**Hand-over note: competition robot with ball shooter**

I visited a school robotics team. They need one robot for this season, driven by radio indoors on carpet. It must shoot foam basketballs at hoops and push down a tilting bridge so that it can drive on.

**What it handles**
- Balls are 203 mm across and weigh 0.32 kg. It carries up to three, dropped in from above by a player.
- The highest hoop is 2.5 m up with a board behind it. They want to score from about 6 m.
- It must aim over at least 180° without moving the robot, and swing a quarter turn in 1.5 s.
- The bridge's near edge stands 305 mm above the floor and takes about 70 N to push down. The device for this must be ready within 2.5 s.

**Driving**
- At least 2.5 m/s, and it must turn on the spot.
- Other robots will ram it at about 3 m/s.

**League rules**
- At the start, without bumpers, it fits 965 x 711 mm in plan.
- In play, nothing reaches more than 356 mm beyond the frame.
- At most 54.4 kg without battery and bumpers.
- Corner bumpers are 127 mm high, of plywood and foam tube.
- Power comes from the league's 12 V, 18 Ah battery (181 x 76 x 167 mm, 5.9 kg) through one 120 A main breaker. Motors come from the league's list.

**In the pit**
- Matches last two and a quarter minutes. The battery must come out between them without tools.
- Pupils work on it, so fast-moving parts need covers.

**Money and making**
- A middle-priced job: sound parts, nothing exotic.
- The maker is a general prototype shop. It machines, prints, moulds, casts, forms, cuts and joins, in house or through local suppliers, and buys standard parts from catalogues.

# The design

**What the rules and the knocks ask for**

I take the robot at 62 kg with battery and bumpers, so 608 N on the floor. A ram at 3 m/s that crushes 45 mm of bumper foam gives 3² / (2 x 0.045) = 100 m/s², about 10 g. Battery, tower and electronics must stay put under that.

The frame is 884 x 660 mm. This leaves room inside the 965 x 711 box for parts that stand proud of its sides.

**Tracks, and the force to turn them**

Four plain wheels would be lighter and turn more easily. But the bridge's edge reaches the drive about 90 mm above the floor, just above an 80 mm axle. A smooth wheel could only rub it down. A belt with teeth on its outer face moves downward there and can hook the edge under. I choose a 50 mm wide double-sided 8 mm pitch belt on 60-tooth wheels, with axles 720 apart and tracks 584 apart.

The price is scrub. With a friction coefficient of 1, turning on the spot asks 608 x 0.72 / (4 x 0.584) = 187 N from each track. Two 340 W motors a side through 14:50 twice (12.76:1) give 2 x 0.7 x 12.76 x 0.9 = 16 N m. On the belt's 76.4 mm pitch radius that is 210 N. One motor a side would give 105 N, so every turn would load it to about half its stall torque, far above its running load. Free speed is 5310 / 12.76 = 416 rpm, or 3.3 m/s.

**Each side is a box of two plates**

A welded tube frame would need its bearing seats machined after welding. Instead, each track runs between two 5 mm 6061 truss plates, 66 mm apart. They are laser-cut, and the seats are then milled. Spigots on the roller axles and gearbox spacers locate the plates. Six 25.4 mm square tubes join the two sides.

Drive gears are hardened 42CrMo4. Hexagon shafts carry torque without keys. A size 35 chain links each gearbox to its rear axle.

The motor pinions turn at up to 5,310 rpm, and the two plates round a gearbox leave its edges, its chain and the truss windows open to fingers. So a printed guard with 1.2 mm walls rings the gears and covers the chain, and a 1 mm screen closes the windows. Both slip over the gearbox's three spacers and need no screws. To get at the chain, the motor plate must come off.

Guards and screens weigh 0.19 kg, and only 0.1 kg is free. The wheels' spokes are therefore 6 mm wide, since 10 mm would weigh 0.19 kg more. With both motors stalled, 55 N m on a rear wheel's two halves bends each spoke to about 67 MPa. The scrub of a turn, 152 N at 80 mm below the axle, pushes on the flange of one half only. It gives 190 MPa even if a single spoke takes it all. The alloy yields at about 275 MPa.

**One wheel and a fixed hood**

Two opposed 76 mm wheels with the ball squeezed to 155 mm between them need 307 mm of depth. The tower is 262 mm square. One wheel line with a fixed hood needs 76 + 155 = 231 mm plus the sheet, so it fits. The posts leave 211 mm for the 203 mm ball.

The ball leaves at 41° from 0.69 m up. To reach 2.5 m at 6 m distance it needs about 9.5 m/s. Since it rolls on a fixed hood, the wheel's rim must run at twice that, 19 m/s or 4,800 rpm. Two RS-550 motors through 18:40 belts reach 8,700 rpm free.

The shot takes ½ x 0.32 x 9.5² = 14 J, and about 6 J more for the spin that the hood gives the ball. The urethane wheels alone store about 36 J, so each shot would cost over half of it. Slip wastes as much again. Two 88 x 12 mm steel discs add some 117 J, and the speed then falls by about 13%.

A hinged lid and a fixed guard partly cover the wheels. A small air actuator opens the lid through 110°, which lays it parallel to the ball's flight.

**Aiming on a wide ring**

Turning the whole robot to aim would scrub the tracks at every correction. A turret avoids that. With about 18 kg on it, centred some 0.3 m up, a 10 g knock gives roughly 530 N m. A central spindle with bearings 40 mm apart would see 13 kN. A bought 300 mm turntable ring spreads the load over four M5 screws on a 286 mm circle, at most about 1.9 kN each.

A 50:1 gearmotor and an 18:130 belt give 361:1, which is 95°/s and 28 N m. Travel is 200°, so a flexible conduit can carry the wiring and no slip ring is needed.

The large pulley is milled from acetal. Two dowels 251 mm apart centre it and the turret plate. One hole in each piece is a slot, which takes up errors in that distance. The pulley needs it for heat as well: acetal grows 251 x 87 x 10⁻⁶ x 15 = 0.33 mm more than the aluminium over 15 K.

**From the player's hands to the wheel**

Balls drop into a hopper behind the tower. A belt on a slanting boom urges them down, a rolled guide turns them into the tower, and two bevelled rubber wheels hold the next ball until it is wanted. The boom's outer plate flares outward, since a flat one would leave only 162 mm behind the hood.

**Getting the bridge under the bumper**

The bumper's underside is 132 mm above the floor, so the edge must come down from 305 to below that. A rigid wedge that passed in front of the bumper and reached 90 mm would, when raised, stand 88 mm ahead of the frame. That makes the start length 972 mm, over the 965 allowed.

So the wedge ends 183 mm up. A skid hidden between the arm's plates swings out 39° as the arm goes down, driven by a link from a fixed pin, and continues the slope to 90 mm.

At the arm's far end, 0.44 m out, 70 N is 31 N m. I allow 38 N m with friction. A 139:1 gearmotor alone gives 0.11 x 139 x 0.7 = 11 N m. A 12:60 pinion and sector raise that to 54 N m, at 49°/s. The speed controller holds the current to 12 A to spare the gearbox, which caps the peak at 120 N m.

**Making one of each**

For one robot, no mould or die pays. Most flat metal pieces are laser-cut 6061 and the folded ones 5052. Spacers and shafts are sawn from bar and tapped. The tower is T-slot profile, so brackets can be shifted. Trays, panels and gear screens are milled polycarbonate, which insulates and doesn't shatter. The gear guards are printed in ABS. Motors, bearings, belts, chains and electronics are bought, except the camera's ring light, a small board made for it.

**Power, wiring and air**

The main breaker is also the stop switch. Ten breakers feed ten speed controllers under the rear tray. Even 120 A for a whole match uses only 4.5 Ah.

The conduit to the turret carries four motor pairs, signals, the camera's network cable and the air tube. A camera with a green ring light and a range finder look out over the front rail.

**Building and pit work**

1. Fit gearboxes to the inner plates, with screen and guard on the spacers before the motor plate closes them, and join the sides with the tubes.
2. Add wheels, tracks and arm, then the outer and end plates.
3. Hang the cradles and drop in the trays, fitted out on the bench.
4. Bolt on the turret base with its ring, drive and belt.
5. On the bench, build the boom on the turret plate, outward from its inner plate, so that its endless belts go on before the outer plate closes it. Add the posts and screw all this down to the ring.
6. Slide the shooter down the posts' slots, then wire, and fit the bumpers.

The battery lies flat with its top at 110 mm and slides out under the end plate at 113 mm. Only a strap and a plug hold it. Each bumper has both rows of screw holes, so it fits any corner.

**Verdict on the brief**

- **Start size:** met, about 887 x 682 mm over screw heads, name boards and the boom's flare, within 965 x 711.
- **Reach:** to be tested. The arm rests at 354 mm, but comes to an estimated 355.9 mm at the motor's peak, which leaves nothing for tolerances below 356 mm. The wedge's tip must be trimmed. The boom's head swings about 150 mm past the frame.
- **Mass:** to be tested. 62 less 5.9 and 5 leaves 51 kg, but adding up all pieces and cables gives 54.3 kg of the 54.4 allowed, without ties and plugs. The plates must be lightened. Weigh bought parts as they arrive.
- **Speed:** met, 3.3 m/s free. At 2.5 m/s the tracks still push with 1,440 x (1 - 2.5 / 3.33) = 360 N, over half the weight.
- **Turning on the spot:** to be tested. It has 210 N against 187 N, or against 197 N at the higher mass. With all weight on the end wheels it asks 394 N, so motor heat must be worked out too.
- **Aiming:** the quarter turn is met, about 1 s against 1.5 s. Travel is 200° against 180°, but the lid clears the conduit over only 93° of it, so this stays open.
- **Shooting:** wheel speed is ample, 8,700 rpm free against 4,800, but the ball reaches the top hoop only about 15° downward and needs the board. To be tested.
- **Three balls:** the passage is wide enough, 211 mm between the posts for 203 mm; feeding is to be tested.
- **Bridge:** torque met, 54 against 38 N m, and the arm is down in about 1.8 s of the 2.5 s allowed. The hand-over from skid to track is to be tested.
- **Ramming:** to be tested.
- **Battery change and match length:** met. Strap and plug open by hand, and using 4.5 of 18 Ah allows for the loss at high current.
- **Bumpers and supply:** met, with 127 mm boards, one battery and one 120 A main breaker. Check the gearmotors against the league's list.
- **Covers:** missed. Shooter belts have them, and so have the drive gears and chains inside the chassis, where the widest gap left is 4 mm. But fingers reach the flywheel's discs through the shooter plates' windows and a 23 mm slot under the wheel guard, and the track wheels through the outer truss plates. Screens and a deeper guard must close these.
- **Cost:** not costed; the parts list must be priced first.

Two weak spots remain. The screw heads of the wheel guard come within 1 mm of the spinning discs, so that gap needs lower heads, and a check at assembly. With the turret beyond -85° or 8°, the opening lid pushes the conduit's free arch aside. A second stay must hold it clear.

design.py (build123d, millimetres) builds the pieces and their assembly, and ends with product, the parts list, where each made piece names the folder of its shop programs. Part 1 of 5:

FILE: design.py
"""A tracked competition robot that shoots foam basketballs from a turret and tips a bridge with a wedge arm."""
import math
from collections import namedtuple
from contextlib import contextmanager

from build123d import *


# ---------------------------------------------------------------- standard sizes
PITCH = {3: 0.5, 4: 0.7, 5: 0.8, 6: 1.0}
CLEAR = {3: 3.4, 4: 4.5, 5: 5.5, 6: 6.6}
SUNK = 2.24  # ISO 10642 head diameter over thread diameter
WASHERS = {3: (7, 3.2, 0.5), 4: (9, 4.3, 0.8), 5: (10, 5.3, 1)}  # ISO 7089: outside, bore, thickness
WIDE_WASHER, THICK_WASHER = (15, 5.3, 1.2), (17, 6.4, 3)  # ISO 7093 M5; DIN 7349 M6
CHAMFER, LEAD_IN = 0.5, 0.4  # on ends; on seats and bores
TIGHT = {6: 0.015, 10: 0.02, 12: 0.03, 15: 0.01, 16: 0.04, 22: 0.04, 24: 0.08}  # the interference of a press fit, by its diameter
SLIP, SET_SCREW = 0.03, {3: 4, 4: 5}  # what a slip fit takes off the shaft; the lengths of set screws
SPIGOT_D, SPIGOT_L = 8, 4  # on the spacers and axles that locate a plate
Bearing = namedtuple("Bearing", "hex outside seat width flange_d flange ring sleeve_d sleeve_bore")
BIG = Bearing(12.7, 28.575, 28.56, 7.9, 31.1, 1.6, 18.5, 18, 15)  # FR8ZZ with 1/2 inch hexagon bore
SMALL = Bearing(9.5, 22.225, 22.21, 7.1, 24.6, 1.6, 14.4, 14, 11.5)  # FR6ZZ with 3/8 inch hexagon bore
Race = namedtuple("Race", "bore outside width ring")
ROLLER_RACE, IDLER_RACE = Race(12, 24, 6, 17), Race(15, 35, 11, 24)  # sealed ball bearings 6901 and 6202
HEX_PLAY, KEY_PLAY, SHAFT_SHORT, WASHER = 0.08, 0.05, 0.3, 1.6  # a shaft is short at each end, so that its screws clamp the stack
SPACER_D, SPACER_THREAD = 12.7, 14
CIM_D, CIM_L, CIM_PILOT, CIM_HOLES, CIM_SHAFT, CIM_KEY = 64, 110, 19, 50.8, 8, 2
PG_D, PG_L, PG_PILOT, PG_CIRCLE, PG_SHAFT, PG_KEY, PG_OUT = 45, 108, 22, 35, 10, 4, 27  # PG planetary gearmotor face
GEARMOTORS = {"Arm": 139, "Turret": 50, "Loader": 19, "Feeder": 50}  # their ratios
PG_STALL_AMPS, ARM_AMPS = 21, 12  # the arm's speed controller limits the current, to spare the gearbox
RS_D, RS_L, RS_PILOT, RS_HOLES, RS_SHAFT, RS_OUT = 38, 57, 13, 25, 3.175, 18  # RS-550 motor face
PROFILE, SLOT, LIP, SLOT_DEPTH, CORE = 25.4, 6.5, 2.2, 8.2, 5  # 10-series T-slot profile
BALL = 203
Grommet = namedtuple("Grommet", "hole bore head wall")
BIG_GROMMET, PANEL_GROMMET, LEAD_GROMMET = Grommet(27, 24, 30, 5), Grommet(16, 13, 19, 6), Grommet(7, 4.5, 9, 5)  # snap bushings
CONDUIT_D, CONDUIT_GROMMET = 28, Grommet(32, 29, 36, 5)

# ---------------------------------------------------------------- chassis
HALF_L, HALF_W, DECK, PLATE, GAP = 442, 330, 268, 5, 66
END_X, OUTER_Y = HALF_L - PLATE, HALF_W - PLATE
INNER_Y = OUTER_Y - GAP
BAY_Y, TRACK_Y = INNER_Y - PLATE, OUTER_Y - GAP / 2
KEEL, END_LOW, WEB, WINDOW_R = 18, 113, 10, 4
BLOCK, BLOCK_END_HOLE, BLOCK_TOP_HOLE = 19, 27, 39
BLOCK_STOP_HOLE, BLOCK_INNER_THREAD = 15, 12  # the lower stop stands under the arm's inner plate, and the end's thread stops short of its stud
BLOCK_X, BLOCK_ZS = END_X - BLOCK / 2, (150, DECK - BLOCK / 2)
NAME_W, NAME_H, NAME_Z, NAME_T, NAME_GAP = 400, 92, 218, 2, 5
NAME_BOLTS = [(x, z) for x in (-185, 185) for z in (200, 256)]
TRUSS_BOLTS = [(0, 75), (-113, 68), (113, 68)]
RAIL, RAIL_T, SIDE_RAIL_L, FRONT_RAIL_L, RAIL_BOLT_Y, RAIL_BOLT_Z = 19, 3, 640, 500, 100, 256
REAR_RAIL_W = 32
TRUSS_CELLS = [  # centre lines of the webs round each window of one half
    [(0, 75), (97, 138), (97, 165), (0, 165)], [(0, 75), (75, 33), (117, 33), (113, 68), (97, 138)],
    [(97, 141), (240, 141), (240, 165), (97, 165)], [(97, 135), (113, 68), (275, 135)],
    [(113, 68), (117, 33), (250, 33), (192, 101)], [(192, 101), (250, 33), (285, 36), (335, 64), (335, 135), (275, 135)],
    [(0, 180), (172, 180), (0, 255)], [(172, 180), (172, 255), (0, 255)], [(198, 180), (255, 180), (255, 255), (198, 255)],
    [(271, 190), (324, 190), (324, 255), (271, 255)], [(324, 190), (410, 190), (410, 235), (324, 246)], [(335, 110), (412, 125), (412, 190), (335, 190)]]
KEEL_CELL = [(-75, 33), (75, 33), (0, 75)]
INNER_CELLS = [  # where the inner plate differs, round the gearbox and the cross tubes
    [(0, 75), (-92, 135), (-92, 165), (0, 165)], [(0, 75), (-75, 33), (-105, 33), (-100, 100), (-88, 130)], [(-325, 68), (-255, 36), (-255, 158), (-325, 158)],
    [(-122, 165), (0, 165), (-122, 252)], [(0, 165), (0, 252), (-122, 252)], [(122, 165), (0, 165), (122, 252)], [(0, 165), (0, 252), (122, 252)],
    [(-385, 120), (-325, 120), (-325, 250), (-385, 250)], [(-325, 186), (-265, 186), (-265, 250), (-325, 250)], [(-265, 212), (-198, 212), (-198, 255), (-265, 255)],
    [(198, 212), (325, 212), (325, 255), (198, 255)], [(335, 110), (410, 125), (410, 165), (335, 158)],
    [(-218, 122), (-122, 122), (-122, 190), (-218, 190)], [(-170, 36), (-126, 36), (-126, 118), (-160, 118), (-170, 80)],
    [(122, 165), (236, 165), (236, 192), (122, 192)], [(240, 135), (335, 135), (305, 168), (240, 168)]]
END_CELLS = [[(0, 190), (0, 122), (130, 122)], [(0, 190), (130, 122), (130, 245)], [(0, 190), (130, 245), (0, 245)],
             [(130, 188), (268, 188), (268, 255), (130, 255)], [(182, 122), (268, 122), (268, 188), (182, 188)]]
TUBE, TUBE_WALL, TUBE_BOLT_Y, TUBE_NUT_L, CRUSH_D, CRUSH_HOLE = 25.4, 1.6, 116, 20, 9, 9.2
TRAY_Z, TRAY_T, TRAY_X0, TRAY_X1, TRAY_HALF = 210, 3, 200, 432, 250
TRAY_TOP, TRAY_TUBE_XS, RIVET_NUT_D = TRAY_Z + TRAY_T, (250, 400), 7
TRAY_BOLT_YS = {1: (-222, 222), -1: (-150, 222)}  # front and rear, where a key reaches them
RIVET_NUT_YS = sorted({*TRAY_BOLT_YS[1], *TRAY_BOLT_YS[-1]})
BASE_Z, BASE_TUBE_X = 243, 140
TUBES = [(e * x, TRAY_Z - TUBE / 2) for e in (-1, 1) for x in TRAY_TUBE_XS] + [(e * BASE_TUBE_X, BASE_Z - TUBE / 2) for e in (-1, 1)]
CRADLE_Z, CRADLE_T, CRADLE_HALF, CRADLE_LIP, CRADLE_WINDOW = 30, 4, 95, 42, (104, 160)
CRADLE_X = sum(TRAY_TUBE_XS) / 2
PLUG, PLUG_Z, PLUG_POLES, PLUG_BOLT_X = (81, 37, 16), 135, 9.5, 20  # a mated SB50 battery connector on the cradle's rear leg, above the frame's nose
PLUG_X = TRAY_TUBE_XS[0] - PLUG_BOLT_X

# ---------------------------------------------------------------- tracks: 1920-8M double-sided belt on 60 teeth
AXLE_X, WHEEL_TEETH, BELT_PITCH, WHEEL_R, FLANGE_R = 360, 60, 8, 75.7, 78
TRACK_W, TRACK_LAND, TRACK_TOOTH = 50, 1.4, 3.4
GROOVE_R, GROOVE_DEPTH, GROOVE_FLANK, GROOVE_TIP_R = 2.66, 3.6, 7, 1  # the H8M pulley groove of ISO 13050
AXLE_Z = WHEEL_R + TRACK_LAND + TRACK_TOOTH
WHEEL_W, WHEEL_FLANGE, WHEEL_WEB, RIM_R, HUB_R, SPOKES, SPOKE_W = 27, 3, 8, 68.5, 20, 6, 6
WHEEL_SHIM = 3
WHEEL_SLEEVE = GAP - 2 * (BIG.flange + WHEEL_SHIM + WHEEL_WEB)
ROLLER_X, ROLLER_R, ROLLER_FLANGE_R, ROLLER_TREAD, ROLLER_HOLLOW = 117, 16, 21.5, TRACK_W + 2, 20  # the flanges guide the track's ground run
ROLLER_SHIM, ROLLER_PLAY = 2, 0.2
ROLLER_L, ROLLER_SEAT = GAP - 2 * ROLLER_SHIM - ROLLER_PLAY, ROLLER_RACE.outside - TIGHT[ROLLER_RACE.outside]
ROLLER_Z = TRACK_LAND + 2 * TRACK_TOOTH + ROLLER_R
TENSIONER, TENSIONER_TRAVEL = (0, 2 * AXLE_Z - ROLLER_Z), 45  # a roller that lifts the upper run and takes up 5.6 of belt

# ---------------------------------------------------------------- drive gearbox, 14:50 twice = 12.75:1, and #35 chain
MODULE, PINION_Z, GEAR_Z, SHIFT, BACKLASH, GEAR_W, PINION_W = 1.5, 14, 50, 0.3, 0.12, 10, 12
GEAR_HOLES, GEAR_HOLE_R, GEAR_HOLE_D = 6, 22, 17  # to save weight
PINION_HUB_L, PINION_HUB_DS = 7, {CIM_SHAFT: 17, PG_SHAFT: 20}  # a motor's pinion slides on over the key, and a set screw in its hub holds it
CHAIN_PITCH, SPROCKET_Z, CHAIN_SPAN, SPROCKET_L, SPROCKET_T = 9.525, 22, 14, 14, 4.3
GEARBOX, CLUSTER_WAY, MOTOR_WAYS = 43, 25, (-20, 70)
GEARBOX_BOLTS = [(-232, 140), (-185, 45), (-110, 135)]
GEAR_GUARD_T, GEAR_GUARD_GAP, GEAR_GUARD_PLAY, GEAR_LUG_D, GEAR_SCREEN_T = 1.2, 4, 0.1, 17.6, 1  # the gap clears the motors' screw heads
GEAR_GUARD_FACE = [(-410, 30), (-195, 30), (-246, 70), (-246, 165), (-410, 165)]  # where the motor plate doesn't cover chain and gears
ENCODER_EARS, ENCODER_WAY = 22, CLUSTER_WAY + 90
CLUSTER_SLEEVE = 13.5
OUTPUT_SLEEVE = GEARBOX - 2 * BIG.flange - SPROCKET_L - GEAR_W
CLUSTER_SHIM = GEARBOX - 2 * SMALL.flange - CLUSTER_SLEEVE - PINION_W - GEAR_W

# ---------------------------------------------------------------- wedge arm: u forward and v up from its pivot
# The wedge's toe ends 183 above the floor, ahead of the bumper. A skid lies hidden between the arm's plates; as the arm goes down, a link from the chassis
# swings it out 39 degrees. Its face then leads the bridge's edge from 305 down to 90, under bumper and frame and on to the track. The bridge is met at 0.3 m/s.
PIVOT, ARM_LEAN, ARM_TRAVEL = (354, 254), 4, 86
ARM_W, ARM_T, ARM_PLAY, BUSH_D, BUSH_L, ARM_HUB_SEAT = 50, 3, 0.2, 16, 12, 22
POST_BACK, POST_FRONT, ARM_TIP, ARM_TOE, POST_FOOT = -95, -17, 458, (96, 176), 55
POST_ROOT_R = 16  # where the post meets the arm's foot
ARM_HOLE_D, ARM_HOLE_0, ARM_HOLE_PITCH = 24, (-62, 68), (55, 70)
ARM_BOLT_R, ARM_BOLT_WAYS = 34, (335, 5)
ARM_HEEL, FOOT_R, FOOT_END, BUFFER_D, BUFFER_ALONG = (POST_BACK, -20), 54, 350, 20, 66  # the raised arm rests its heel on the buffer
SKID_HINGE, SKID_T, SKID_Z, SKID_PLAY = (-58, 378), 6, 40, 0.3
SKID_FACE, SKID_BACK = [(33, -344), (33, -29)], [(-25, -10), (-25, -190), (10, -215), (15, -300), (24, -344)]  # from its hinge
CRANK_R, CRANK_WAY, ANCHOR_R, ANCHOR_WAY, ANCHOR_SLOT = 50, 123, 37, 217, 13  # the link's pins, from the skid's hinge and from the arm's pivot
PIN_D, EYE_D, EYE_BORE, CRANK_HEAD_D, CRANK_HEAD_T = 10, 20, 12, 16, 2
SKID_HUB_D, SKID_BOSS_D, SKID_HUB_L = 18, 28, ARM_W - 2 * (ARM_T + ARM_PLAY)
STRIP_EDGE, POST_T, WEDGE_CAP = SKID_Z - 1, 6, 70  # the strips leave the skid a way out, but for a cap at the wedge's tip
ARM_MODULE, SECTOR_Z, ARM_PINION_Z, SECTOR_T, SECTOR_WAYS, PINION_WAY = 2, 60, 12, 8, (189, 345), 250
ARM_SHIFT = 0.4
BUSH_FLANGE = (GAP - ARM_W - SECTOR_T) / 2 - ARM_PLAY
ARM_SWITCH_R, ARM_SWITCH_WAYS = 70, (342, 278)  # 2 off the sector's rim: they see its end 7 degrees before the top and 15 before the stop
PAD_D, PAD_H = 20, 15  # the arm's lower stop

# ---------------------------------------------------------------- turret: 300 mm turntable ring, 18:130 belt
BASE_TOP, RING_H, RING_R, RING_MID, RING_BORE = BASE_Z + PLATE, 12, 150, 135.5, 120
RING_OUTER_BOLT_R, RING_INNER_BOLT_R = 143, 127.5
RING_DOWEL_WAYS, DOWEL_D, DOWEL_L, DOWEL_HOLE = (80, 280), 6, 30, 6.1  # the dowels centre pulley and turret plate, which fit them one way round only
DOWEL_TRAVEL, RING_BOLT_HOLE = 2, 5.8  # the second dowel stands in a slot, and the ring's screws in ISO 273 coarse holes
TURRET_TEETH, TURRET_PINION_TEETH, TURRET_PULLEY_T, TURRET_BELT_W, TURRET_CENTRES, TURRET_MOTOR_WAY = 130, 18, 15, 12, 214.6, -70
PULLEY_HOLES, PULLEY_HOLE_R, PULLEY_HOLE_D, TURRET_WINDOW_D = 18, 139, 32, 228  # to save weight
TURRET_Z, TURRET_T = BASE_TOP + RING_H + TURRET_PULLEY_T, 6
FLOOR = TURRET_Z + TURRET_T
TURRET_RANGE, LUG_R, LUG_WAY, LUG_D, LUG_L = (-160, 40), 187, 150, 16, 18
TURRET_BELT_Z, TURRET_PINION_HUB, BELT_BACK = BASE_TOP + 19, 9, 1.7
TURRET_IDLER, SLIDE_WAY, SLIDE_W, SLIDE_T = (26, -189), 195, 26, 6  # a bearing on the belt's back draws it tight and wraps it round 7 of the pinion's teeth
SLIDE_SCREWS, SLIDE_TRAVEL, IDLER_FOOT_D, IDLER_FOOT_L = (32, 58), (-10, 4), 20, 7
BASE_BOX, TURRET_BOX = (-168, -212), (-73, -151)  # the ends of the conduit
CONDUIT_EYE, EYE_Z, EYE_T, EYE_BOLT_ZS = (-33, -260), 560, 4, (582, 606)  # a stay holds the conduit clear of the opening lid

# ---------------------------------------------------------------- tower and shooter: (y, z) places
TOWER, TOWER_TOP, PANEL_T, TONGUE, PANEL_SEAM, BACK_PANEL_Z = 262, 990, 6, 7, 660, 690
FACE, POST = TOWER / 2, TOWER / 2 - PROFILE / 2
INSIDE, RAIL_Z = FACE - PROFILE, TOWER_TOP - PROFILE
WALL_IN, WALL_OUT = POST - PANEL_T / 2, POST + PANEL_T / 2
BRACKET, BRACKET_H, BRACKET_T, BRACKET_HOLE, BRACKET_SLOT = 25, 32, 3, 15, 8
SHOOTER_FOOT_YS, SHOOTER_TIE, STRAP_W, STRAP_T = (-28, 28), (75, 650), 16, 3  # each shooter plate is screwed to the turret plate and to a back post
FLYWHEEL, FLYWHEEL_D, FLYWHEEL_W, SQUEEZE = (-82, 600), 76, 40, 48  # the hood is fixed, and the wheel's speed sets the range
DISC_D, DISC_T, DISC_X, DISC_HOLES, DISC_HOLE_R, DISC_HOLE_D = 88, 12, 88, 6, 24, 18  # two steel discs, 0.001 kg m2 in all, carry the wheel through a shot
HOOD_R, HOOD_T, HOOD_W, HOOD_WAYS, HOOD_BAR_WAYS, HOOD_SCREW_X = FLYWHEEL_D / 2 + BALL - SQUEEZE, 2, 176, (-29, 49), (-26, 45), 78
STANDOFF_L, CHEEK_T = 16, 2
BACK_PANEL_T = 3
BACK_IN = WALL_OUT - BACK_PANEL_T
TOP_BAR = (BACK_IN - STANDOFF_L - SPACER_D / 2, 812)
SHOOTER_CELLS = [(-45, 300, 102, 432), (-45, 448, 43, 574), (43, 492, 91, 565), (16, 574, 102, 646)]  # centre lines of the webs round the shooter plate's windows
SHOOTER_TEETH, MOTOR_TEETH, SHOOTER_PITCH, SHOOTER_CENTRES, SHOOTER_TAKE_UP = 40, 18, 3, 280.3, 4  # the motors slide this far each way
SHOOTER_MOTOR = (FLYWHEEL[0], FLYWHEEL[1] - SHOOTER_CENTRES)
GUIDE_R, GUIDE_T, GUIDE_W, GUIDE_TOP, GUIDE_SLOPE, GUIDE_SIDE = 185, 1.5, 204, 530, 27, -38
FEED, FEED_WHEEL_L = (70, FLOOR + GUIDE_R + GUIDE_T), 76
COUPLING_D, COUPLING_L, COUPLING_X, COUPLING_SCREW_ZS = 22, 36, 112, (8, 28)
STAY_T, STAY_X, STAY_BOLT_XS, STAY_BOLT_Z, STAY_FOOT_Y = 5, (0, 25, 102), (45, 85), 510, -140
TIE_BAR_D, TIE_BAR_Z = 16, 552
LID_Z, LID_SLOPE, LID_L, LID_BACK, LID_W, LID_T, LID_SIDE, LID_TRAVEL = 635, 29, 125, 6, 176, 1.5, 24, 110
LID_LIP, LID_SIDE_FROM = 23, 14
LID_SHAFT_D, LID_FLAT, LID_SCREW_XS, ACTUATOR_EARS = 6, 2.4, (-70, 0, 70), 23
GUARD_Z, GUARD_H, GUARD_T, GUARD_BOLT_ZS = 583, 40, 2, (9, 31)
BELT_GUARD_Z, BELT_GUARD_HALF, BELT_GUARD_YS, BELT_GUARD_T = 464, 164, (-128, -101, -50), 1.5
BELT_GUARD_GAP, BELT_GUARD_BOLT = 11, 110
SENSORS = [(-80, 572), (-20, 440)]  # wheel speed and waiting ball
VALVE = (-10, 590)
HOPPER_X, HOPPER_Z, HOPPER_H, HOPPER_LEAN, HOPPER_FRONT, HOPPER_T, HOPPER_FLAP = 180, 385, 260, 9, 250, 1.5, 80
HOPPER_BOLT_ZS, WING_L, WING_BEND = (440, 600), 80, 67
TONGUE_W, TONGUE_L, TONGUE_BEND = 12, 86, 26  # the strip that runs from the flap to the boom's ear
LAMP, LAMP_SHELF, LAMP_BOLT_XS = (112, -160), 955, (72, 94)
FINDER_Y, FINDER_BOLTS, FINDER, FINDER_LENS = 5, 40, (112, 38, 34), (19, 25)  # its lens, up and inward from its screws, looks over the front rail along the line of fire
CAMERA, CAMERA_TILT, CAMERA_BOLT_BACK, CAMERA_BOLT = (-70, 60, 925), 28, 18, 20  # it looks up over the front rail and sees all above 13 degrees
RING_LIGHT_D, RING_LIGHT_BORE, BOARD_THICKNESS, CAMERA_LENS_Z = 56, 24, 1.6, 16
AIR_HOLE, LEAD_HOLE = (40, 830), (-60, 935)
TANK_D, TANK_L, TANK_CLIP, TOWER_TANK_Z, TOWER_CLIP_ZS = 60, 200, 6, 436, (465, 535)

# ---------------------------------------------------------------- loading boom: (x, z) places
BOOM_Y0, BOOM_Y1, BOOM_T, BOOM_FOOT_Z = 178, 278, 3, 277
BOOM_MID, BOOM_GAP = (BOOM_Y0 + BOOM_Y1) / 2, BOOM_Y1 - BOOM_Y0 - 2 * BOOM_T
BOOM_HEAD = [(-170, 496), (-246, 672), (-317, 655), (-338, 605), (-340, 481)]
EAR_FOLD, EAR = ((-165, 498), (-45, 388)), [(-50, 700), (5, 695), (15, 390)]
EAR_FLARE, EAR_KNEE, EAR_RETURN = 27, 120, 24  # the ear flares to open the ball's way past the hood, and turns back to pass inside the raised arm
BOOM_BOLTS, BOOM_SPARE_HOLES = [(-284, 478), (-187, 497), (-167, 462)], [(-77, 366), (32, 324), (83, 323), (95, 323), (83, 286), (95, 286)]
BOOM_SMALL_HOLE, ROLLER_BORE = (2, 333), 13
IDLER, IDLER_TRAVEL, IDLER_WAY = (-121, 415), 12, 30  # holds the belt against the ball in the hopper, and sets its length from 961 to 966
BALL_WAY_EDGE = [(-42, 305), (-60, 323), (-105, 398), (-106, 426)]  # where the inner plate lets the ball by
BOOM_HOLES, BOOM_HOLE_D = [(-250, 573), (-222, 546), (-203, 520)], 16
OUTER_FOOT_XS, INNER_FOOT_XS, GUIDE_BOLTS = (-115, 16, 53), (-128, -98), [(16, 337), (53, 337)]
HEAD, HEAD_BOLTS, HEAD_T, HEAD_END, HEAD_TRIM_L = (-299, 635), [(-323, 635), (-267, 635)], 2, ((-396, 651), (-342, 717)), 55
HEAD_CHEEK = [(-254, 645), (-254, 620), (-335, 606)]
HEAD_ROLLER_R, HEAD_ROLLER_NECK, HEAD_ROLLER_RIM, LOADER_BELT_W, BELT_W, END_TRIM_L = 30, 10, 16.5, 25, 9, 84
KNEE, LOADER_MOTOR, LOADER_FACE, LOADER_TEETH, LOADER_FOOT, LOADER_TAKE_UP = (-66, 302), (134, 307), 220, 16, 195, 3

# ---------------------------------------------------------------- bumpers
BUMPER_Z, BUMPER_LEG, BOARD_T, NOODLE_D, NOODLE_BORE, CLOTH, BUMPER_R = 196, 195, 18, 63.5, 20, 1, 16
BUMPER_BOLT, BUMPER_SCREW_ZS = 165, (-40, 0, 40)
SIDE_BOLT_Z, END_BOLT_Z = 178, 156  # where a straight key passes the motors and speed controllers; a bumper has both, so that it fits any corner
BUMPER_SEATS = [(-BUMPER_BOLT, z - BUMPER_Z) for z in (SIDE_BOLT_Z, END_BOLT_Z)]
BUMPER_OUT = 2 * CLOTH + BOARD_T + NOODLE_D
NOODLE_L, CORNER_NOODLE_L, PILOT_D, PILOT_DEPTH, COVER_HOLE = 198, 100, 2.8, 30, 8

# ---------------------------------------------------------------- electronics: length in x, width in y, height, screw places
Unit = namedtuple("Unit", "at size screws")
PDB = Unit((305, -100), (112, 190, 18), [(-25, -102), (25, 102)])
RADIO = Unit((282, 100), (100, 146, 33), [(0, -80), (0, 80)])
SIDECAR = Unit((380, 85), (70, 125, 18), [(-10, -69), (-10, 69)])
MAIN_BREAKER = Unit((356, 208), (74, 48, 30), [(0, -31), (0, 31)])
CONVERTER = Unit((298, 213), (34, 44, 20), [(0, -29), (0, 29)])
GYRO = Unit((220, 205), (26, 26, 10), [(0, -20), (0, 20)])
FUSES = Unit((404, 180), (20, 48, 22), [(16, -14), (16, 14)])
DUCT = Unit((402, -85), (22, 200, 34), [(18, -80), (18, 80)])
STRIP = Unit((-399, -10), (28, 240, 36), [(-21, -100), (-21, 100)])
REGULATOR = Unit((-395, 178), (36, 64, 48), [(-25, -20), (-25, 20)])
CONTROLLER = Unit((-CRADLE_X, 0), (170, 88, 59), [(-60, -51), (60, -51), (-60, 51), (60, 51)])
VICTOR = Unit(None, (56, 44, 22), [(0, -29), (0, 29)])
VICTORS = [at for x, side in ((-294, 1), (-356, -1)) for at in [*((x, y) for y in (-108, -36, 36, 108)), (-325, 210 * side)]]  # hung under the rear tray
JUNCTION = Unit(None, (36, 34, 40), [(-25, 0), (25, 0)])
EAR_T, BATTERY = 3, (167, 181, 76)
DECK_TANK, DECK_CLIP_XS = (-208, -205), (-370, -280)
REAR_PORT = (-325, -158)  # a cable way
BREAKER_PITCH, SWITCH_HOLES, SENSOR_H, ARM_SWITCH_H = 17, 9, 6, 12


def polar(r, degrees, about=(0, 0)):
    return about[0] + r * math.cos(math.radians(degrees)), about[1] + r * math.sin(math.radians(degrees))


def circle_of(count, r, first=0, about=(0, 0)):
    return [polar(r, first + 360 * k / count, about) for k in range(count)]


def bearing_to(a, b):
    return math.degrees(math.atan2(b[1] - a[1], b[0] - a[0]))


def both_ends(points):
    return [(e * x, z) for e in (-1, 1) for x, z in points]


def pulley_r(teeth, pitch):
    """Outside radius of an HTD pulley."""
    return round(teeth * pitch / math.pi / 2 - {3: 0.38, 5: 0.57, 8: 0.69}[pitch], 2)


def screws_of(unit, at=None):
    return [((at or unit.at)[0] + x, (at or unit.at)[1] + y) for x, y in unit.screws]


OUTPUT = (-AXLE_X + CHAIN_SPAN * CHAIN_PITCH, AXLE_Z)
CLUSTER = polar(MODULE * (PINION_Z + GEAR_Z) / 2, CLUSTER_WAY, OUTPUT)
MOTORS = [polar(MODULE * (PINION_Z + GEAR_Z) / 2, way, CLUSTER) for way in MOTOR_WAYS]
ARM_MOTOR = polar(ARM_MODULE * (SECTOR_Z + ARM_PINION_Z) / 2, PINION_WAY, PIVOT)
ARM_SWITCHES = [(polar(ARM_SWITCH_R, way, PIVOT), way + 90) for way in ARM_SWITCH_WAYS]
ARM_BOLTS = [polar(ARM_BOLT_R, way) for way in ARM_BOLT_WAYS]
ARM_HOLES = [(ARM_HOLE_0[0] + i * ARM_HOLE_PITCH[0], ARM_HOLE_0[1] + j * ARM_HOLE_PITCH[1]) for i, j in [(0, row) for row in range(5)] + [(1, 2), (2, 2), (1, 3)]]
HEEL_WAY = bearing_to((0, 0), ARM_HEEL) % 360 + math.degrees(math.acos(FOOT_R / math.hypot(*ARM_HEEL)))  # where the heel's edge meets the round foot
ARM_BUFFER = polar(BUFFER_ALONG, HEEL_WAY + ARM_LEAN - 90, polar(FOOT_R + BUFFER_D / 2, HEEL_WAY + ARM_LEAN, PIVOT))
ANCHOR, LINK_FOOT, LINK_HEAD = polar(ANCHOR_R, ANCHOR_WAY, PIVOT), polar(ANCHOR_R, ANCHOR_WAY - ARM_LEAN), polar(CRANK_R, CRANK_WAY, SKID_HINGE)
ARM_PINS = [PIVOT, ANCHOR, ARM_BUFFER]
AXLES, ROLLERS, CORNERS = both_ends([(AXLE_X, AXLE_Z)]), both_ends([(ROLLER_X, ROLLER_Z)]), both_ends([(BLOCK_X, z) for z in BLOCK_ZS])
TURRET_MOTOR = polar(TURRET_CENTRES, TURRET_MOTOR_WAY)
RING_BOLTS, RING_DOWELS = circle_of(6, RING_INNER_BOLT_R), [polar(RING_INNER_BOLT_R, way) for way in RING_DOWEL_WAYS]
DOWEL_SLOT_WAY = bearing_to(*RING_DOWELS)
SLIDE_BOLTS = [polar(r, SLIDE_WAY, TURRET_IDLER) for r in SLIDE_SCREWS]
CAMERA_BOLTS = circle_of(2, CAMERA_BOLT, 90 - CAMERA_TILT, polar(CAMERA_BOLT_BACK, -CAMERA_TILT, CAMERA[1:]))
STOP_WAYS = (LUG_WAY + TURRET_RANGE[0] - 5.2, LUG_WAY + TURRET_RANGE[1] + 5.2)
SWITCH_WAYS = (LUG_WAY + TURRET_RANGE[0] + 3, LUG_WAY + TURRET_RANGE[1] - 3)
HOOD_BARS = [polar(HOOD_R + HOOD_T + SPACER_D / 2, way, FLYWHEEL) for way in HOOD_BAR_WAYS]
POSTS = [(x, y) for x in (-POST, POST) for y in (-POST, POST)]
FOOT_BRACKETS = ([((x, y + math.copysign(PROFILE / 2, y)), math.copysign(90, y)) for x, y in POSTS] + [((x, BOOM_Y1 - BOOM_T), -90) for x in OUTER_FOOT_XS]
                 + [((x, BOOM_Y0 + BOOM_T), 90) for x in INNER_FOOT_XS])  # the place on the face that it holds, and the way of its foot
SHOOTER_BRACKETS = [((e * WALL_OUT, y), 90 - 90 * e) for e in (-1, 1) for y in SHOOTER_FOOT_YS]
LOADER_FEET = [(LOADER_MOTOR[0] + dx, LOADER_FOOT) for dx in (22, 38)]


# ================================================================ features
def holes(points, d):
    with Locations(*points):
        Circle(d / 2, mode=Mode.SUBTRACT)


def discs(points, d):
    with Locations(*points):
        Circle(d / 2)


def slot(start, travel, way, width=CLEAR[5], mode=Mode.SUBTRACT):
    """Lets a screw, M5 unless its width is given, move from `start` toward `way`."""
    with Locations(polar(travel / 2, way, start)):
        SlotCenterToCenter(travel, width, way, mode=mode)


def rounded(points, radius):
    """A polygon with all corners rounded."""
    with BuildSketch() as shape:
        Polygon(*points, align=None)
        fillet(shape.vertices(), radius)
    return shape.sketch


def window(cell):
    """The opening between the webs that run along the sides of a convex cell."""
    with BuildSketch() as shape:
        Polygon(*cell, align=None)
        offset(amount=-WEB / 2, kind=Kind.INTERSECTION)
        fillet(shape.vertices(), WINDOW_R)
    return shape.sketch


def hexagon(across, mode=Mode.ADD):
    RegularPolygon(across / 2, 6, major_radius=False, mode=mode)


def key_reach(d, key, play):
    return d / 2 + key * 0.4 + 2 * play


def keyed_bore(d, key, mode=Mode.SUBTRACT, play=0.0):
    """A shaft with its parallel key, or the bore that takes it."""
    Circle(d / 2, mode=mode)
    Rectangle(key_reach(d, key, play), key + play, align=(Align.MIN, Align.CENTER), mode=mode)


def rod(d, z0, z1, mode=Mode.ADD, at=(0, 0)):
    with Locations((*at, (z0 + z1) / 2)):
        Cylinder(d / 2, abs(z1 - z0), mode=mode)


def block(length, width, z0, z1, mode=Mode.ADD, at=(0, 0)):
    with Locations((*at, (z0 + z1) / 2)):
        Box(length, width, abs(z1 - z0), mode=mode)


def turned(profile, mode=Mode.ADD):
    """Revolves (radius, z) corners about z."""
    with BuildSketch(Plane.XZ) as section:
        Polygon(*profile, align=None)
    revolve(section.sketch, Axis.Z, mode=mode)


def drilled(at, along, d, depth, sunk=0.0):
    """A hole into the face at `at`, with a countersink of diameter `sunk`."""
    with Locations(Plane(at, z_dir=along)):
        Cylinder(d / 2, depth, align=(Align.CENTER, Align.CENTER, Align.MIN), mode=Mode.SUBTRACT)
        if sunk:
            Cone(sunk / 2, d / 2, (sunk - d) / 2, align=(Align.CENTER, Align.CENTER, Align.MIN), mode=Mode.SUBTRACT)


def tapped(at, along, d, depth):
    """A blind thread with its tap drill three pitches deeper."""
    drilled(at, along, d, depth)
    drilled(at, along, d - PITCH[d], depth + 3 * PITCH[d])


def countersink(points, d, z, way):
    for point in points:
        drilled((*point, z), (0, 0, way), CLEAR[d], d, sunk=SUNK * d)


def lead_in(points, d, length):
    """Chamfers both mouths of bores that run along z from 0 to `length`."""
    for point in points:
        for z, way in ((0, 1), (length, -1)):
            drilled((*point, z), (0, 0, way), d, LEAD_IN, sunk=d + 2 * LEAD_IN)


def gear_outline(module, teeth, shift):
    """20 degree involute teeth, the first on +x."""
    pitch_r, angle = module * teeth / 2, math.radians(20)
    base, tip, root = pitch_r * math.cos(angle), pitch_r + module * (1 + shift), pitch_r - module * (1.25 - shift)
    thick = module * (math.pi / 2 + 2 * shift * math.tan(angle)) - BACKLASH

    def half(r):
        roll = math.acos(min(base / r, 1))
        return math.degrees(thick / (2 * pitch_r) + math.tan(angle) - angle - math.tan(roll) + roll)

    low = max(base, root + 0.3 * module)
    flank, foot = (low, (low + tip) / 2, tip), half(low) + math.degrees(0.12 * module / root)
    edges = []
    for way in (360 * k / teeth for k in range(teeth)):
        rise, fall = ([polar(r, way + side * half(r)) for r in flank] for side in (-1, 1))
        edges += [Edge.make_line(polar(root, way - foot), rise[0]), Edge.make_three_point_arc(*rise), Edge.make_line(rise[-1], fall[-1]),
                  Edge.make_three_point_arc(*fall[::-1]), Edge.make_line(fall[0], polar(root, way + foot)),
                  Edge.make_line(polar(root, way + foot), polar(root, way + 360 / teeth - foot))]
    return Face(Wire(edges))


def grooves(teeth, r, width, depth):
    """The round-bottomed grooves of a bought pulley"""
    with PolarLocations(r - depth + width, teeth):
        SlotOverall(2 * width, width, mode=Mode.SUBTRACT)


def groove_flank(r):
    """The +y side of an 8M groove on +x: the centres of its bottom and of the tooth's round tip, and its corners from the bottom out to the rim."""
    centre = (r - GROOVE_DEPTH + GROOVE_R, 0)
    along, across = polar(centre[0], -GROOVE_FLANK)
    rise = math.sqrt((r - GROOVE_TIP_R) ** 2 - (across + GROOVE_R + GROOVE_TIP_R) ** 2) - along
    low = polar(GROOVE_R, GROOVE_FLANK + 90, centre)
    high = polar(rise, GROOVE_FLANK, low)
    tip = polar(GROOVE_TIP_R, GROOVE_FLANK + 90, high)
    return centre, tip, (low, high, polar(r, bearing_to((0, 0), tip)))


def pulley_outline(teeth, r):
    """An HTD 8M pulley, a groove on +x."""
    _, tip, (low, high, rim) = groove_flank(r)
    crown, pitch = polar(GROOVE_TIP_R, GROOVE_FLANK - 45, tip), 360 / teeth
    edges = []
    for way in (pitch * k for k in range(teeth)):
        before, after, following = ([polar(math.hypot(*p), turn + side * bearing_to((0, 0), p)) for p in (low, high, crown, rim)]
                                    for turn, side in ((way, -1), (way, 1), (way + pitch, -1)))
        edges += [Edge.make_three_point_arc(*before[:0:-1]), Edge.make_line(before[1], before[0]), Edge.make_three_point_arc(before[0], polar(r - GROOVE_DEPTH, way), after[0]),
                  Edge.make_line(*after[:2]), Edge.make_three_point_arc(*after[1:]), Edge.make_three_point_arc(after[3], polar(r, way + pitch / 2), following[3])]
    return Face(Wire(edges))


def loop_outline(wheels, grow):
    """What a taut band encloses, `grow` outside its wheels: (centre, radius), listed anticlockwise. A wheel on its back has a negative radius."""
    runs = list(zip(wheels, wheels[1:] + wheels[:1]))
    ways = [bearing_to(a, b) - math.degrees(math.acos((ra - rb) / math.dist(a, b))) for (a, ra), (b, rb) in runs]
    with BuildSketch() as outline:
        with BuildLine():
            for ((a, ra), (b, rb)), on, off in zip(runs, ways[-1:] + ways, ways):
                ThreePointArc(*(polar(ra + grow, way, a) for way in (on, on + (off - on) % math.copysign(360, ra) / 2, off)))
                Line(polar(ra + grow, off, a), polar(rb + grow, off, b))
        make_face()
    return outline.sketch


# Sheet metal: a flange stands on the edge a to b of its parent, on the left of it. Its face is drawn with x along that edge.
Flange = namedtuple("Flange", "a b angle radius face flanges", defaults=[()])


def bend_frames(flange, t):
    """Where the bend starts on the parent, the bend's axis there, and where the flange's face lies after it."""
    start = Location((*flange.a, 0), (0, 0, bearing_to(flange.a, flange.b)))
    height = t + flange.radius if flange.angle > 0 else -flange.radius
    return start, height, start * Location((0, 0, height), (flange.angle, 0, 0)) * Location((0, 0, -height))


def sheet_metal(face, t, flanges, frame=Location()):
    """A base face of thickness t with its bends and flanges."""
    extrude(face.moved(frame), t, dir=Plane(frame).z_dir)
    for flange in flanges:
        start, height, folded = bend_frames(flange, t)
        length = math.dist(flange.a, flange.b)
        edge = Face(Wire.make_polygon([(0, 0, 0), (length, 0, 0), (length, 0, t), (0, 0, t)]))
        add(Solid.revolve(edge, abs(flange.angle), Axis((0, 0, height), (flange.angle, 0, 0))).moved(frame * start))
        if flange.face:
            sheet_metal(flange.face, t, flange.flanges, frame * folded)


def leaf(points, bores=(), d=0):
    """One flat face of a sheet metal piece."""
    with BuildSketch() as face:
        Polygon(*points, align=None)
        if bores:
            holes(bores, d)
    return face.sketch


def oblong(x0, y0, x1, y1):
    return [(x0, y0), (x1, y0), (x1, y1), (x0, y1)]


def along_edge(a, b, point):
    """A point's distance along the line a to b, and to the left of it."""
    return polar(math.dist(a, point), bearing_to(a, point) - bearing_to(a, b))


# ================================================================ shared shapes
def tapped_spacer(length, d=SPACER_D, thread=5):
    with BuildPart() as spacer:
        rod(d, 0, length)
        chamfer(spacer.edges().filter_by(GeomType.CIRCLE), CHAMFER)
        tapped((0, 0, 0), (0, 0, 1), thread, SPACER_THREAD)
        tapped((0, 0, length), (0, 0, -1), thread, SPACER_THREAD)
    return spacer.part


def spigot_spacer(length, d):
    """Its shoulders stand at 0 and `length`; a tapped spigot at each end goes into the plate."""
    r, neck, edge = d / 2, (SPIGOT_D - SLIP) / 2, LEAD_IN
    end = [(0, -SPIGOT_L), (neck - edge, -SPIGOT_L), (neck, edge - SPIGOT_L), (neck, 0), (r - edge, 0), (r, edge)]
    with BuildPart() as spacer:
        turned(end + [(x, length - z) for x, z in reversed(end)])
        tapped((0, 0, -SPIGOT_L), (0, 0, 1), 5, SPACER_THREAD)
        tapped((0, 0, length + SPIGOT_L), (0, 0, -1), 5, SPACER_THREAD)
    return spacer.part


def hex_shaft(bearing, stack, ends=2):
    """A hexagon shaft for a stack of that length, with M6 in one or both ends."""
    length = stack - 2 * SHAFT_SHORT
    corner = bearing.hex / math.sqrt(3) + 0.1
    with BuildPart() as shaft:
        with BuildSketch():
            hexagon(bearing.hex)
        extrude(amount=length)
        turned([(0, 0), (corner - 1, 0), (corner, 1), (corner, length - 1), (corner - 1, length), (0, length)], Mode.INTERSECT)
        for z, way in ((0, 1), (length, -1))[:ends]:
            tapped((0, 0, z), (0, 0, way), 6, SPACER_THREAD)
    return shaft.part


def sleeve(bearing, length):
    with BuildPart() as tube:
        rod(bearing.sleeve_d, 0, length)
        rod(bearing.sleeve_bore, 0, length, Mode.SUBTRACT)
    return tube.part


def angle_section(leg, t):
    return leaf([(0, 0), (leg, 0), (leg, t), (t, t), (t, leg), (0, leg)])


def profile_section():
    half, neck, wide = PROFILE / 2, SLOT / 2, 7.2
    side = [(half, neck), (half - LIP, neck), (half - LIP, wide), (half - LIP - 1.5, wide), (half - SLOT_DEPTH, wide - SLOT_DEPTH + LIP + 1.5)]
    with BuildSketch() as section:
        RectangleRounded(PROFILE, PROFILE, 2)
        with PolarLocations(0, 4):
            Polygon(*side, *[(x, -y) for x, y in reversed(side)], align=None, mode=Mode.SUBTRACT)
        Circle(CORE / 2, mode=Mode.SUBTRACT)
    return section.sketch


# ================================================================ chassis pieces
def truss_outline(cells, bosses=()):
    half = [(275, KEEL), (AXLE_X + 12, AXLE_Z - 26), (END_X, END_LOW), (END_X, DECK)]
    with BuildSketch() as truss:
        add(rounded(half + [(-x, z) for x, z in reversed(half)], 3))
        discs(ROLLERS, 24)
        discs(AXLES, 64)
        add([window(cell) for cell in cells], mode=Mode.SUBTRACT)
        discs(TRUSS_BOLTS + ARM_PINS[1:] + list(bosses), 2 * WEB)
        slot(TENSIONER, TENSIONER_TRAVEL, 90, WEB + SPIGOT_D, Mode.ADD)
        slot(TENSIONER, TENSIONER_TRAVEL, 90, SPIGOT_D + 0.2)
        holes(ROLLERS, SPIGOT_D)
    return truss.sketch


def make_outer_truss_plate():
    sunk = ARM_PINS + CORNERS  # flush under the bumpers
    with BuildPart() as plate:
        with BuildSketch():
            add(truss_outline([KEEL_CELL] + TRUSS_CELLS + [[(-x, z) for x, z in cell] for cell in TRUSS_CELLS]))
            holes(AXLES, BIG.seat)
            holes(TRUSS_BOLTS + NAME_BOLTS + sunk, CLEAR[5])
            holes(both_ends([(HALF_L - BUMPER_BOLT, SIDE_BOLT_Z)]), CLEAR[6])
        extrude(amount=PLATE)
        lead_in(AXLES, BIG.seat, PLATE)
        lead_in(ROLLERS, SPIGOT_D, PLATE)
        countersink(sunk, 5, PLATE, -1)
    return plate.part


def make_inner_truss_plate():
    with BuildPart() as plate:
        with BuildSketch():
            add(truss_outline([KEEL_CELL] + TRUSS_CELLS[:6] + INNER_CELLS, GEARBOX_BOLTS))
            holes(AXLES + [OUTPUT], BIG.seat)
            holes([CLUSTER], SMALL.seat)
            holes(GEARBOX_BOLTS, SPIGOT_D)
            holes(TRUSS_BOLTS + NAME_BOLTS + ARM_PINS + CORNERS, CLEAR[5])
            holes(TUBES, CLEAR[6])
            holes(both_ends([(HALF_L - BUMPER_BOLT, SIDE_BOLT_Z)]), 14)  # the bumper screws pass here
            holes([ARM_MOTOR], PG_PILOT + 0.3)
            holes(circle_of(4, PG_CIRCLE / 2, 45, ARM_MOTOR), CLEAR[4])
            for at, way in ARM_SWITCHES:
                holes(circle_of(2, SWITCH_HOLES, way, at), 3)
            holes([at for at, _ in ARM_SWITCHES], LEAD_GROMMET.hole)  # for their leads
        extrude(amount=PLATE)
        lead_in(AXLES + [OUTPUT], BIG.seat, PLATE)
        lead_in(ROLLERS + GEARBOX_BOLTS, SPIGOT_D, PLATE)
        lead_in([CLUSTER], SMALL.seat, PLATE)
    return plate.part


def make_end_truss_plate():
    sunk = both_ends([(INNER_Y + BLOCK_END_HOLE, z) for z in BLOCK_ZS])
    with BuildPart() as plate:
        with BuildSketch():
            add(rounded(oblong(-HALF_W, END_LOW, HALF_W, DECK), 2))
            for cell in END_CELLS:
                add(window(cell), mode=Mode.SUBTRACT)
                add(window([(-y, z) for y, z in cell]), mode=Mode.SUBTRACT)
            holes(sunk + both_ends([(RAIL_BOLT_Y, RAIL_BOLT_Z)]), CLEAR[5])
            holes(both_ends([(HALF_W - BUMPER_BOLT, END_BOLT_Z)]), CLEAR[6])
        extrude(amount=PLATE)
        countersink(sunk, 5, PLATE, -1)
    return plate.part


def make_corner_block():
    with BuildPart() as bar:
        block(BLOCK, BLOCK, 0, GAP)
        tapped((0, 0, 0), (0, 0, 1), 5, BLOCK_INNER_THREAD)
        tapped((0, 0, GAP), (0, 0, -1), 5, SPACER_THREAD)
        drilled((BLOCK / 2, 0, BLOCK_END_HOLE), (-1, 0, 0), 5, BLOCK)
        for z in (BLOCK_STOP_HOLE, BLOCK_TOP_HOLE):
            drilled((0, BLOCK / 2, z), (0, -1, 0), 5, BLOCK)
    return bar.part


def make_plate_spacer():
    return tapped_spacer(GAP)


def deck_rail(length, bolt):
    with BuildPart() as rail:
        extrude(angle_section(RAIL, RAIL_T), length / 2, both=True)
        for z in (-bolt, bolt):
            drilled((0, DECK - RAIL_BOLT_Z, z), (1, 0, 0), CLEAR[5], RAIL_T)
    return rail.part


def make_side_rail():
    return deck_rail(SIDE_RAIL_L, NAME_BOLTS[-1][0])


def make_front_rail():
    return deck_rail(FRONT_RAIL_L, RAIL_BOLT_Y)


def make_rear_rail():
    with BuildPart() as rail:
        with BuildSketch():
            with Locations((-HALF_L + REAR_RAIL_W / 2, 0)):
                RectangleRounded(REAR_RAIL_W, 2 * HALF_W, 2)
            holes([(-BLOCK_X, side * (INNER_Y + BLOCK_TOP_HOLE)) for side in (-1, 1)], CLEAR[5])
        extrude(amount=RAIL_T)
    return rail.part


def make_name_board():
    with BuildPart() as board:
        with BuildSketch():
            with Locations((0, NAME_Z)):
                RectangleRounded(NAME_W, NAME_H, 10)
            holes(NAME_BOLTS, CLEAR[5])
        extrude(amount=NAME_T)
    return board.part


def make_cross_tube():
    with BuildPart() as tube:
        block(TUBE, TUBE, -BAY_Y, BAY_Y)
        block(TUBE - 2 * TUBE_WALL, TUBE - 2 * TUBE_WALL, -BAY_Y, BAY_Y, Mode.SUBTRACT)
        for z in (-TUBE_BOLT_Y, TUBE_BOLT_Y):
            drilled((0, TUBE / 2, z), (0, -1, 0), CLEAR[5], TUBE)
            drilled((0, TUBE / 2, z), (0, -1, 0), CRUSH_HOLE, TUBE / 2)  # lets in the sleeve that takes the bolt's pull
        for y in RIVET_NUT_YS:
            drilled((0, TUBE / 2, -y), (0, -1, 0), RIVET_NUT_D, TUBE / 2)
    return tube.part


def make_crush_sleeve():
    with BuildPart() as tube:
        rod(CRUSH_D, 0, TUBE - TUBE_WALL)
        rod(CLEAR[5], 0, TUBE - TUBE_WALL, Mode.SUBTRACT)
    return tube.part


def on_tubes(end, ys=(-TUBE_BOLT_Y, TUBE_BOLT_Y)):
    return [(end * x, y) for x in TRAY_TUBE_XS for y in ys]


def tray(end, screws, ports=(), clips=()):
    with BuildPart() as panel:
        with BuildSketch():
            add(rounded(oblong(end * TRAY_X0, -TRAY_HALF, end * TRAY_X1, TRAY_HALF), 8))
            holes(screws, CLEAR[4])
            holes([*on_tubes(end, TRAY_BOLT_YS[end]), *clips], CLEAR[5])
            holes(on_tubes(end), 12)  # round the heads of the cradle's bolts
            if ports:
                holes(ports, BIG_GROMMET.hole)
        extrude(amount=TRAY_T)
    return panel.part


FRONT_UNITS = {"Distribution board": PDB, "Radio": RADIO, "Digital sidecar": SIDECAR, "Main breaker": MAIN_BREAKER, "Radio converter": CONVERTER,
               "Gyro": GYRO, "Wire duct": DUCT, "Fuse block": FUSES}
REAR_UNITS = {"Terminal strip": STRIP, "Air regulator": REGULATOR}


def make_front_tray():
    return tray(1, [p for unit in FRONT_UNITS.values() for p in screws_of(unit)])


def make_rear_tray():
    screws = [p for unit in REAR_UNITS.values() for p in screws_of(unit)] + [p for at in VICTORS for p in screws_of(VICTOR, at)]
    return tray(-1, screws, [REAR_PORT], [(x, DECK_TANK[1]) for x in DECK_CLIP_XS])

def cradle_sheet():
    t, length = CRADLE_T, TRAY_TUBE_XS[1] - TRAY_TUBE_XS[0] + TUBE
    half, high, tab = CRADLE_HALF - t, TRAY_Z - TUBE - CRADLE_Z - 4 * t, TUBE_BOLT_Y - CRADLE_HALF - 2 * t
    ear = leaf(oblong(0, 0, TUBE, tab + 11), [(TUBE / 2, tab)], CLEAR[5])
    with BuildSketch() as side:
        Polygon((0, 0), (length, 0), (length, high), (length - TUBE, high), (length - TUBE, CRADLE_LIP + TUBE), (length - 2 * TUBE, CRADLE_LIP),
                (2 * TUBE, CRADLE_LIP), (TUBE, CRADLE_LIP + TUBE), (TUBE, high), (0, high), align=None)
        holes([(TUBE / 2, PLUG_Z + dz - CRADLE_Z - 2 * t) for dz in (-PLUG_POLES, PLUG_POLES)], 4.2)
        add(rounded(oblong(1.5 * TUBE, WEB, length - 1.5 * TUBE, CRADLE_LIP - WEB), WINDOW_R), mode=Mode.SUBTRACT)
    tabs = [Flange((x, high), (x + TUBE, high), -90, t, ear) for x in (0, length - TUBE)]
    with BuildSketch() as floor:
        add(leaf(oblong(-length / 2, -half, length / 2, half), CONTROLLER.screws, CLEAR[4]))
        RectangleRounded(*CRADLE_WINDOW, 10, mode=Mode.SUBTRACT)
    return floor.sketch, t, [Flange((-e * length / 2, e * half), (e * length / 2, e * half), 90, t, side.sketch, tabs) for e in (-1, 1)]


def make_cradle():
    with BuildPart() as cradle:
        sheet_metal(*cradle_sheet())
    return cradle.part


# ================================================================ tracks and gearboxes
def spoke_window():
    with BuildSketch() as opening:
        Circle(RIM_R - 2)
        Circle(HUB_R, mode=Mode.SUBTRACT)
        with PolarLocations(RIM_R / 2, SPOKES, 180 / SPOKES):
            Rectangle(RIM_R, SPOKE_W, mode=Mode.SUBTRACT)
        fillet(opening.vertices(), 4.5)
    return opening.sketch


def make_wheel_half():
    with BuildPart() as wheel:
        rod(2 * FLANGE_R, 0, WHEEL_FLANGE)
        with BuildSketch(Plane.XY.offset(WHEEL_FLANGE)):
            add(pulley_outline(WHEEL_TEETH, WHEEL_R))
        extrude(amount=WHEEL_W - WHEEL_FLANGE)
        rod(2 * RIM_R, WHEEL_WEB, WHEEL_W, Mode.SUBTRACT)
        with BuildSketch():
            add(spoke_window())
            hexagon(BIG.hex + HEX_PLAY)
        extrude(amount=WHEEL_WEB, mode=Mode.SUBTRACT)
    return wheel.part


def make_track_belt():
    """HTD 8M teeth on both faces; their round flanks are drawn straight"""
    def face(r, tooth):
        run = round(2 * AXLE_X / BELT_PITCH)
        spots = [((-AXLE_X + k * BELT_PITCH, -r), -90) for k in range(run)]
        spots += [(polar(r, way, (AXLE_X, 0)), way) for way in (-90 + 360 * k / WHEEL_TEETH for k in range(WHEEL_TEETH // 2))]
        spots += [((-x, -z), way + 180) for (x, z), way in spots]
        shape = [(-2.7, 0), (-1.1, tooth), (1.1, tooth), (2.7, 0)]
        return [polar(up, way, polar(side, way + 90, at)) for at, way in spots for side, up in shape]

    with BuildPart() as belt:
        section = Face(Wire.make_polygon(face(WHEEL_R + TRACK_LAND, TRACK_TOOTH)), [Wire.make_polygon(face(WHEEL_R, 0.1 - TRACK_TOOTH))])
        extrude(section, TRACK_W, dir=(0, 0, 1), clean=False)
    return belt.part


def make_road_roller():
    seat, flange = ROLLER_SEAT / 2, (ROLLER_L - ROLLER_TREAD) / 2
    end = [(ROLLER_HOLLOW / 2, ROLLER_RACE.width), (seat, ROLLER_RACE.width), (seat, LEAD_IN), (seat + LEAD_IN, 0), (ROLLER_FLANGE_R - CHAMFER, 0), (ROLLER_FLANGE_R, CHAMFER),
           (ROLLER_FLANGE_R, flange), (ROLLER_R, flange)]
    with BuildPart() as roller:
        turned(end + [(r, ROLLER_L - z) for r, z in reversed(end)])
    return roller.part


def make_roller_axle():
    return spigot_spacer(GAP, ROLLER_RACE.bore - SLIP)


AXLE_STACK = GAP + 2 * (BIG.width - BIG.flange)


def make_front_axle():
    return hex_shaft(BIG, AXLE_STACK)


def make_rear_axle():
    return hex_shaft(BIG, AXLE_STACK + SPROCKET_L)


def make_output_shaft():
    return hex_shaft(BIG, GEARBOX + 2 * (BIG.width - BIG.flange))


def make_cluster_shaft():
    return hex_shaft(SMALL, GEARBOX + 2 * (SMALL.width - SMALL.flange))


def make_wheel_shim():
    return sleeve(BIG, WHEEL_SHIM)


def make_wheel_sleeve():
    return sleeve(BIG, WHEEL_SLEEVE)


def make_output_sleeve():
    return sleeve(BIG, OUTPUT_SLEEVE)


def make_cluster_sleeve():
    return sleeve(SMALL, CLUSTER_SLEEVE)


def make_cluster_shim():
    return sleeve(SMALL, CLUSTER_SHIM)


def hex_bore(bearing):
    """Its corners are round, so that no crack starts there in the quench."""
    return rounded(circle_of(6, (bearing.hex + HEX_PLAY) / math.sqrt(3)), 0.5)


def hex_gear(teeth, shift, width, bearing):
    with BuildPart() as gear:
        with BuildSketch():
            add(gear_outline(MODULE, teeth, shift))
            add(hex_bore(bearing), mode=Mode.SUBTRACT)
            if teeth == GEAR_Z:
                holes(circle_of(GEAR_HOLES, GEAR_HOLE_R), GEAR_HOLE_D)
        extrude(amount=width)
    return gear.part


def make_output_gear():
    return hex_gear(GEAR_Z, -SHIFT, GEAR_W, BIG)


def make_cluster_gear():
    return hex_gear(GEAR_Z, -SHIFT, GEAR_W, SMALL)


def make_cluster_pinion():
    return hex_gear(PINION_Z, SHIFT, PINION_W, SMALL)


def keyed_pinion(module, teeth, shift, bore, key):
    """The hub stands on the teeth, with its set screw toward +y."""
    length, hub = PINION_W + PINION_HUB_L, PINION_HUB_DS[bore]
    with BuildPart() as gear:
        with BuildSketch():
            add(gear_outline(module, teeth, shift))
        extrude(amount=PINION_W)
        rod(hub, PINION_W, length)
        with BuildSketch():
            keyed_bore(bore, key, Mode.ADD, KEY_PLAY)
        extrude(amount=length, mode=Mode.SUBTRACT)
        lead_in([(0, 0)], bore, length)
        drilled((0, hub / 2, length - PINION_HUB_L / 2), (0, -1, 0), 4, hub / 2)
    return gear.part


def make_motor_pinion():
    return keyed_pinion(MODULE, PINION_Z, SHIFT, CIM_SHAFT, CIM_KEY)


def make_motor_plate():
    corners = [(-248, 152), (-256, 55), (-185, 30), (-125, 42), (-95, 100), (-95, 146), (-185, 180)]
    with BuildPart() as plate:
        with BuildSketch():
            add(rounded(corners, 10))
            holes([OUTPUT], BIG.seat)
            holes([CLUSTER], SMALL.seat)
            holes(MOTORS, CIM_PILOT + 0.3)
            holes(GEARBOX_BOLTS, SPIGOT_D)
            holes([p for at, way in zip(MOTORS, MOTOR_WAYS) for p in circle_of(2, CIM_HOLES / 2, way + 90, at)], CLEAR[5])
            holes(circle_of(2, ENCODER_EARS, ENCODER_WAY, OUTPUT), 4)
        extrude(amount=PLATE)
        lead_in(GEARBOX_BOLTS, SPIGOT_D, PLATE)
        lead_in([OUTPUT], BIG.seat, PLATE)
        lead_in([CLUSTER], SMALL.seat, PLATE)
    return plate.part


def make_gearbox_spacer():
    return spigot_spacer(GEARBOX, SPACER_D)


GEAR_GUARD_RUN = [((-AXLE_X, AXLE_Z), 41), (GEARBOX_BOLTS[1], 7.9), (MOTORS[0], 15), (GEARBOX_BOLTS[2], 7.9), (MOTORS[1], 15)]  # round chain, spacers and pinions


def gear_guard(way):
    """Its lugs stand on the motor plate, at z = 0, and reach toward `way` along the gearbox's spacers."""
    length = GEARBOX - GEAR_SCREEN_T - GEAR_GUARD_PLAY
    with BuildPart() as guard:
        with BuildSketch(Plane.XY.offset(way * GEAR_GUARD_GAP)):
            add(loop_outline(GEAR_GUARD_RUN, GEAR_GUARD_T))
            add(loop_outline(GEAR_GUARD_RUN, 0), mode=Mode.SUBTRACT)
        extrude(amount=way * (length - GEAR_GUARD_GAP))
        with BuildSketch(Plane.XY.offset(way * GEAR_GUARD_GAP)):
            add(loop_outline(GEAR_GUARD_RUN, GEAR_GUARD_T / 2))
            Polygon(*GEAR_GUARD_FACE, align=None, mode=Mode.INTERSECT)
        extrude(amount=way * GEAR_GUARD_T)
        with BuildSketch():
            discs(GEARBOX_BOLTS, GEAR_LUG_D)
        extrude(amount=way * length)
        with BuildSketch():
            discs(GEARBOX_BOLTS, SPACER_D + 2 * GEAR_GUARD_PLAY)
        extrude(amount=way * length, mode=Mode.SUBTRACT)
    return guard.part


def make_left_gear_guard():
    return gear_guard(-1)


def make_right_gear_guard():
    return gear_guard(1)


def make_gear_screen():
    """It lies on the inner truss plate, under the guard's rim."""
    with BuildPart() as screen:
        with BuildSketch():
            add(loop_outline(GEAR_GUARD_RUN, GEAR_GUARD_T))
            holes([(-AXLE_X, AXLE_Z), OUTPUT], BIG.flange_d + 2)
            holes([CLUSTER], SMALL.flange_d + 2)
            holes(GEARBOX_BOLTS, SPACER_D + 2 * GEAR_GUARD_PLAY)
        extrude(amount=GEAR_SCREEN_T)
    return screen.part


# ================================================================ wedge arm
def anchor_slot():
    """The way of the link's fixed pin through the turning arm, and three degrees more at each end."""
    SlotArc(Edge.make_circle(ANCHOR_R, start_angle=ANCHOR_WAY - ARM_LEAN - 3, end_angle=ANCHOR_WAY - ARM_LEAN + ARM_TRAVEL + 3), ANCHOR_SLOT, mode=Mode.SUBTRACT)


HINGE_SEAT = PIN_D - TIGHT[PIN_D]
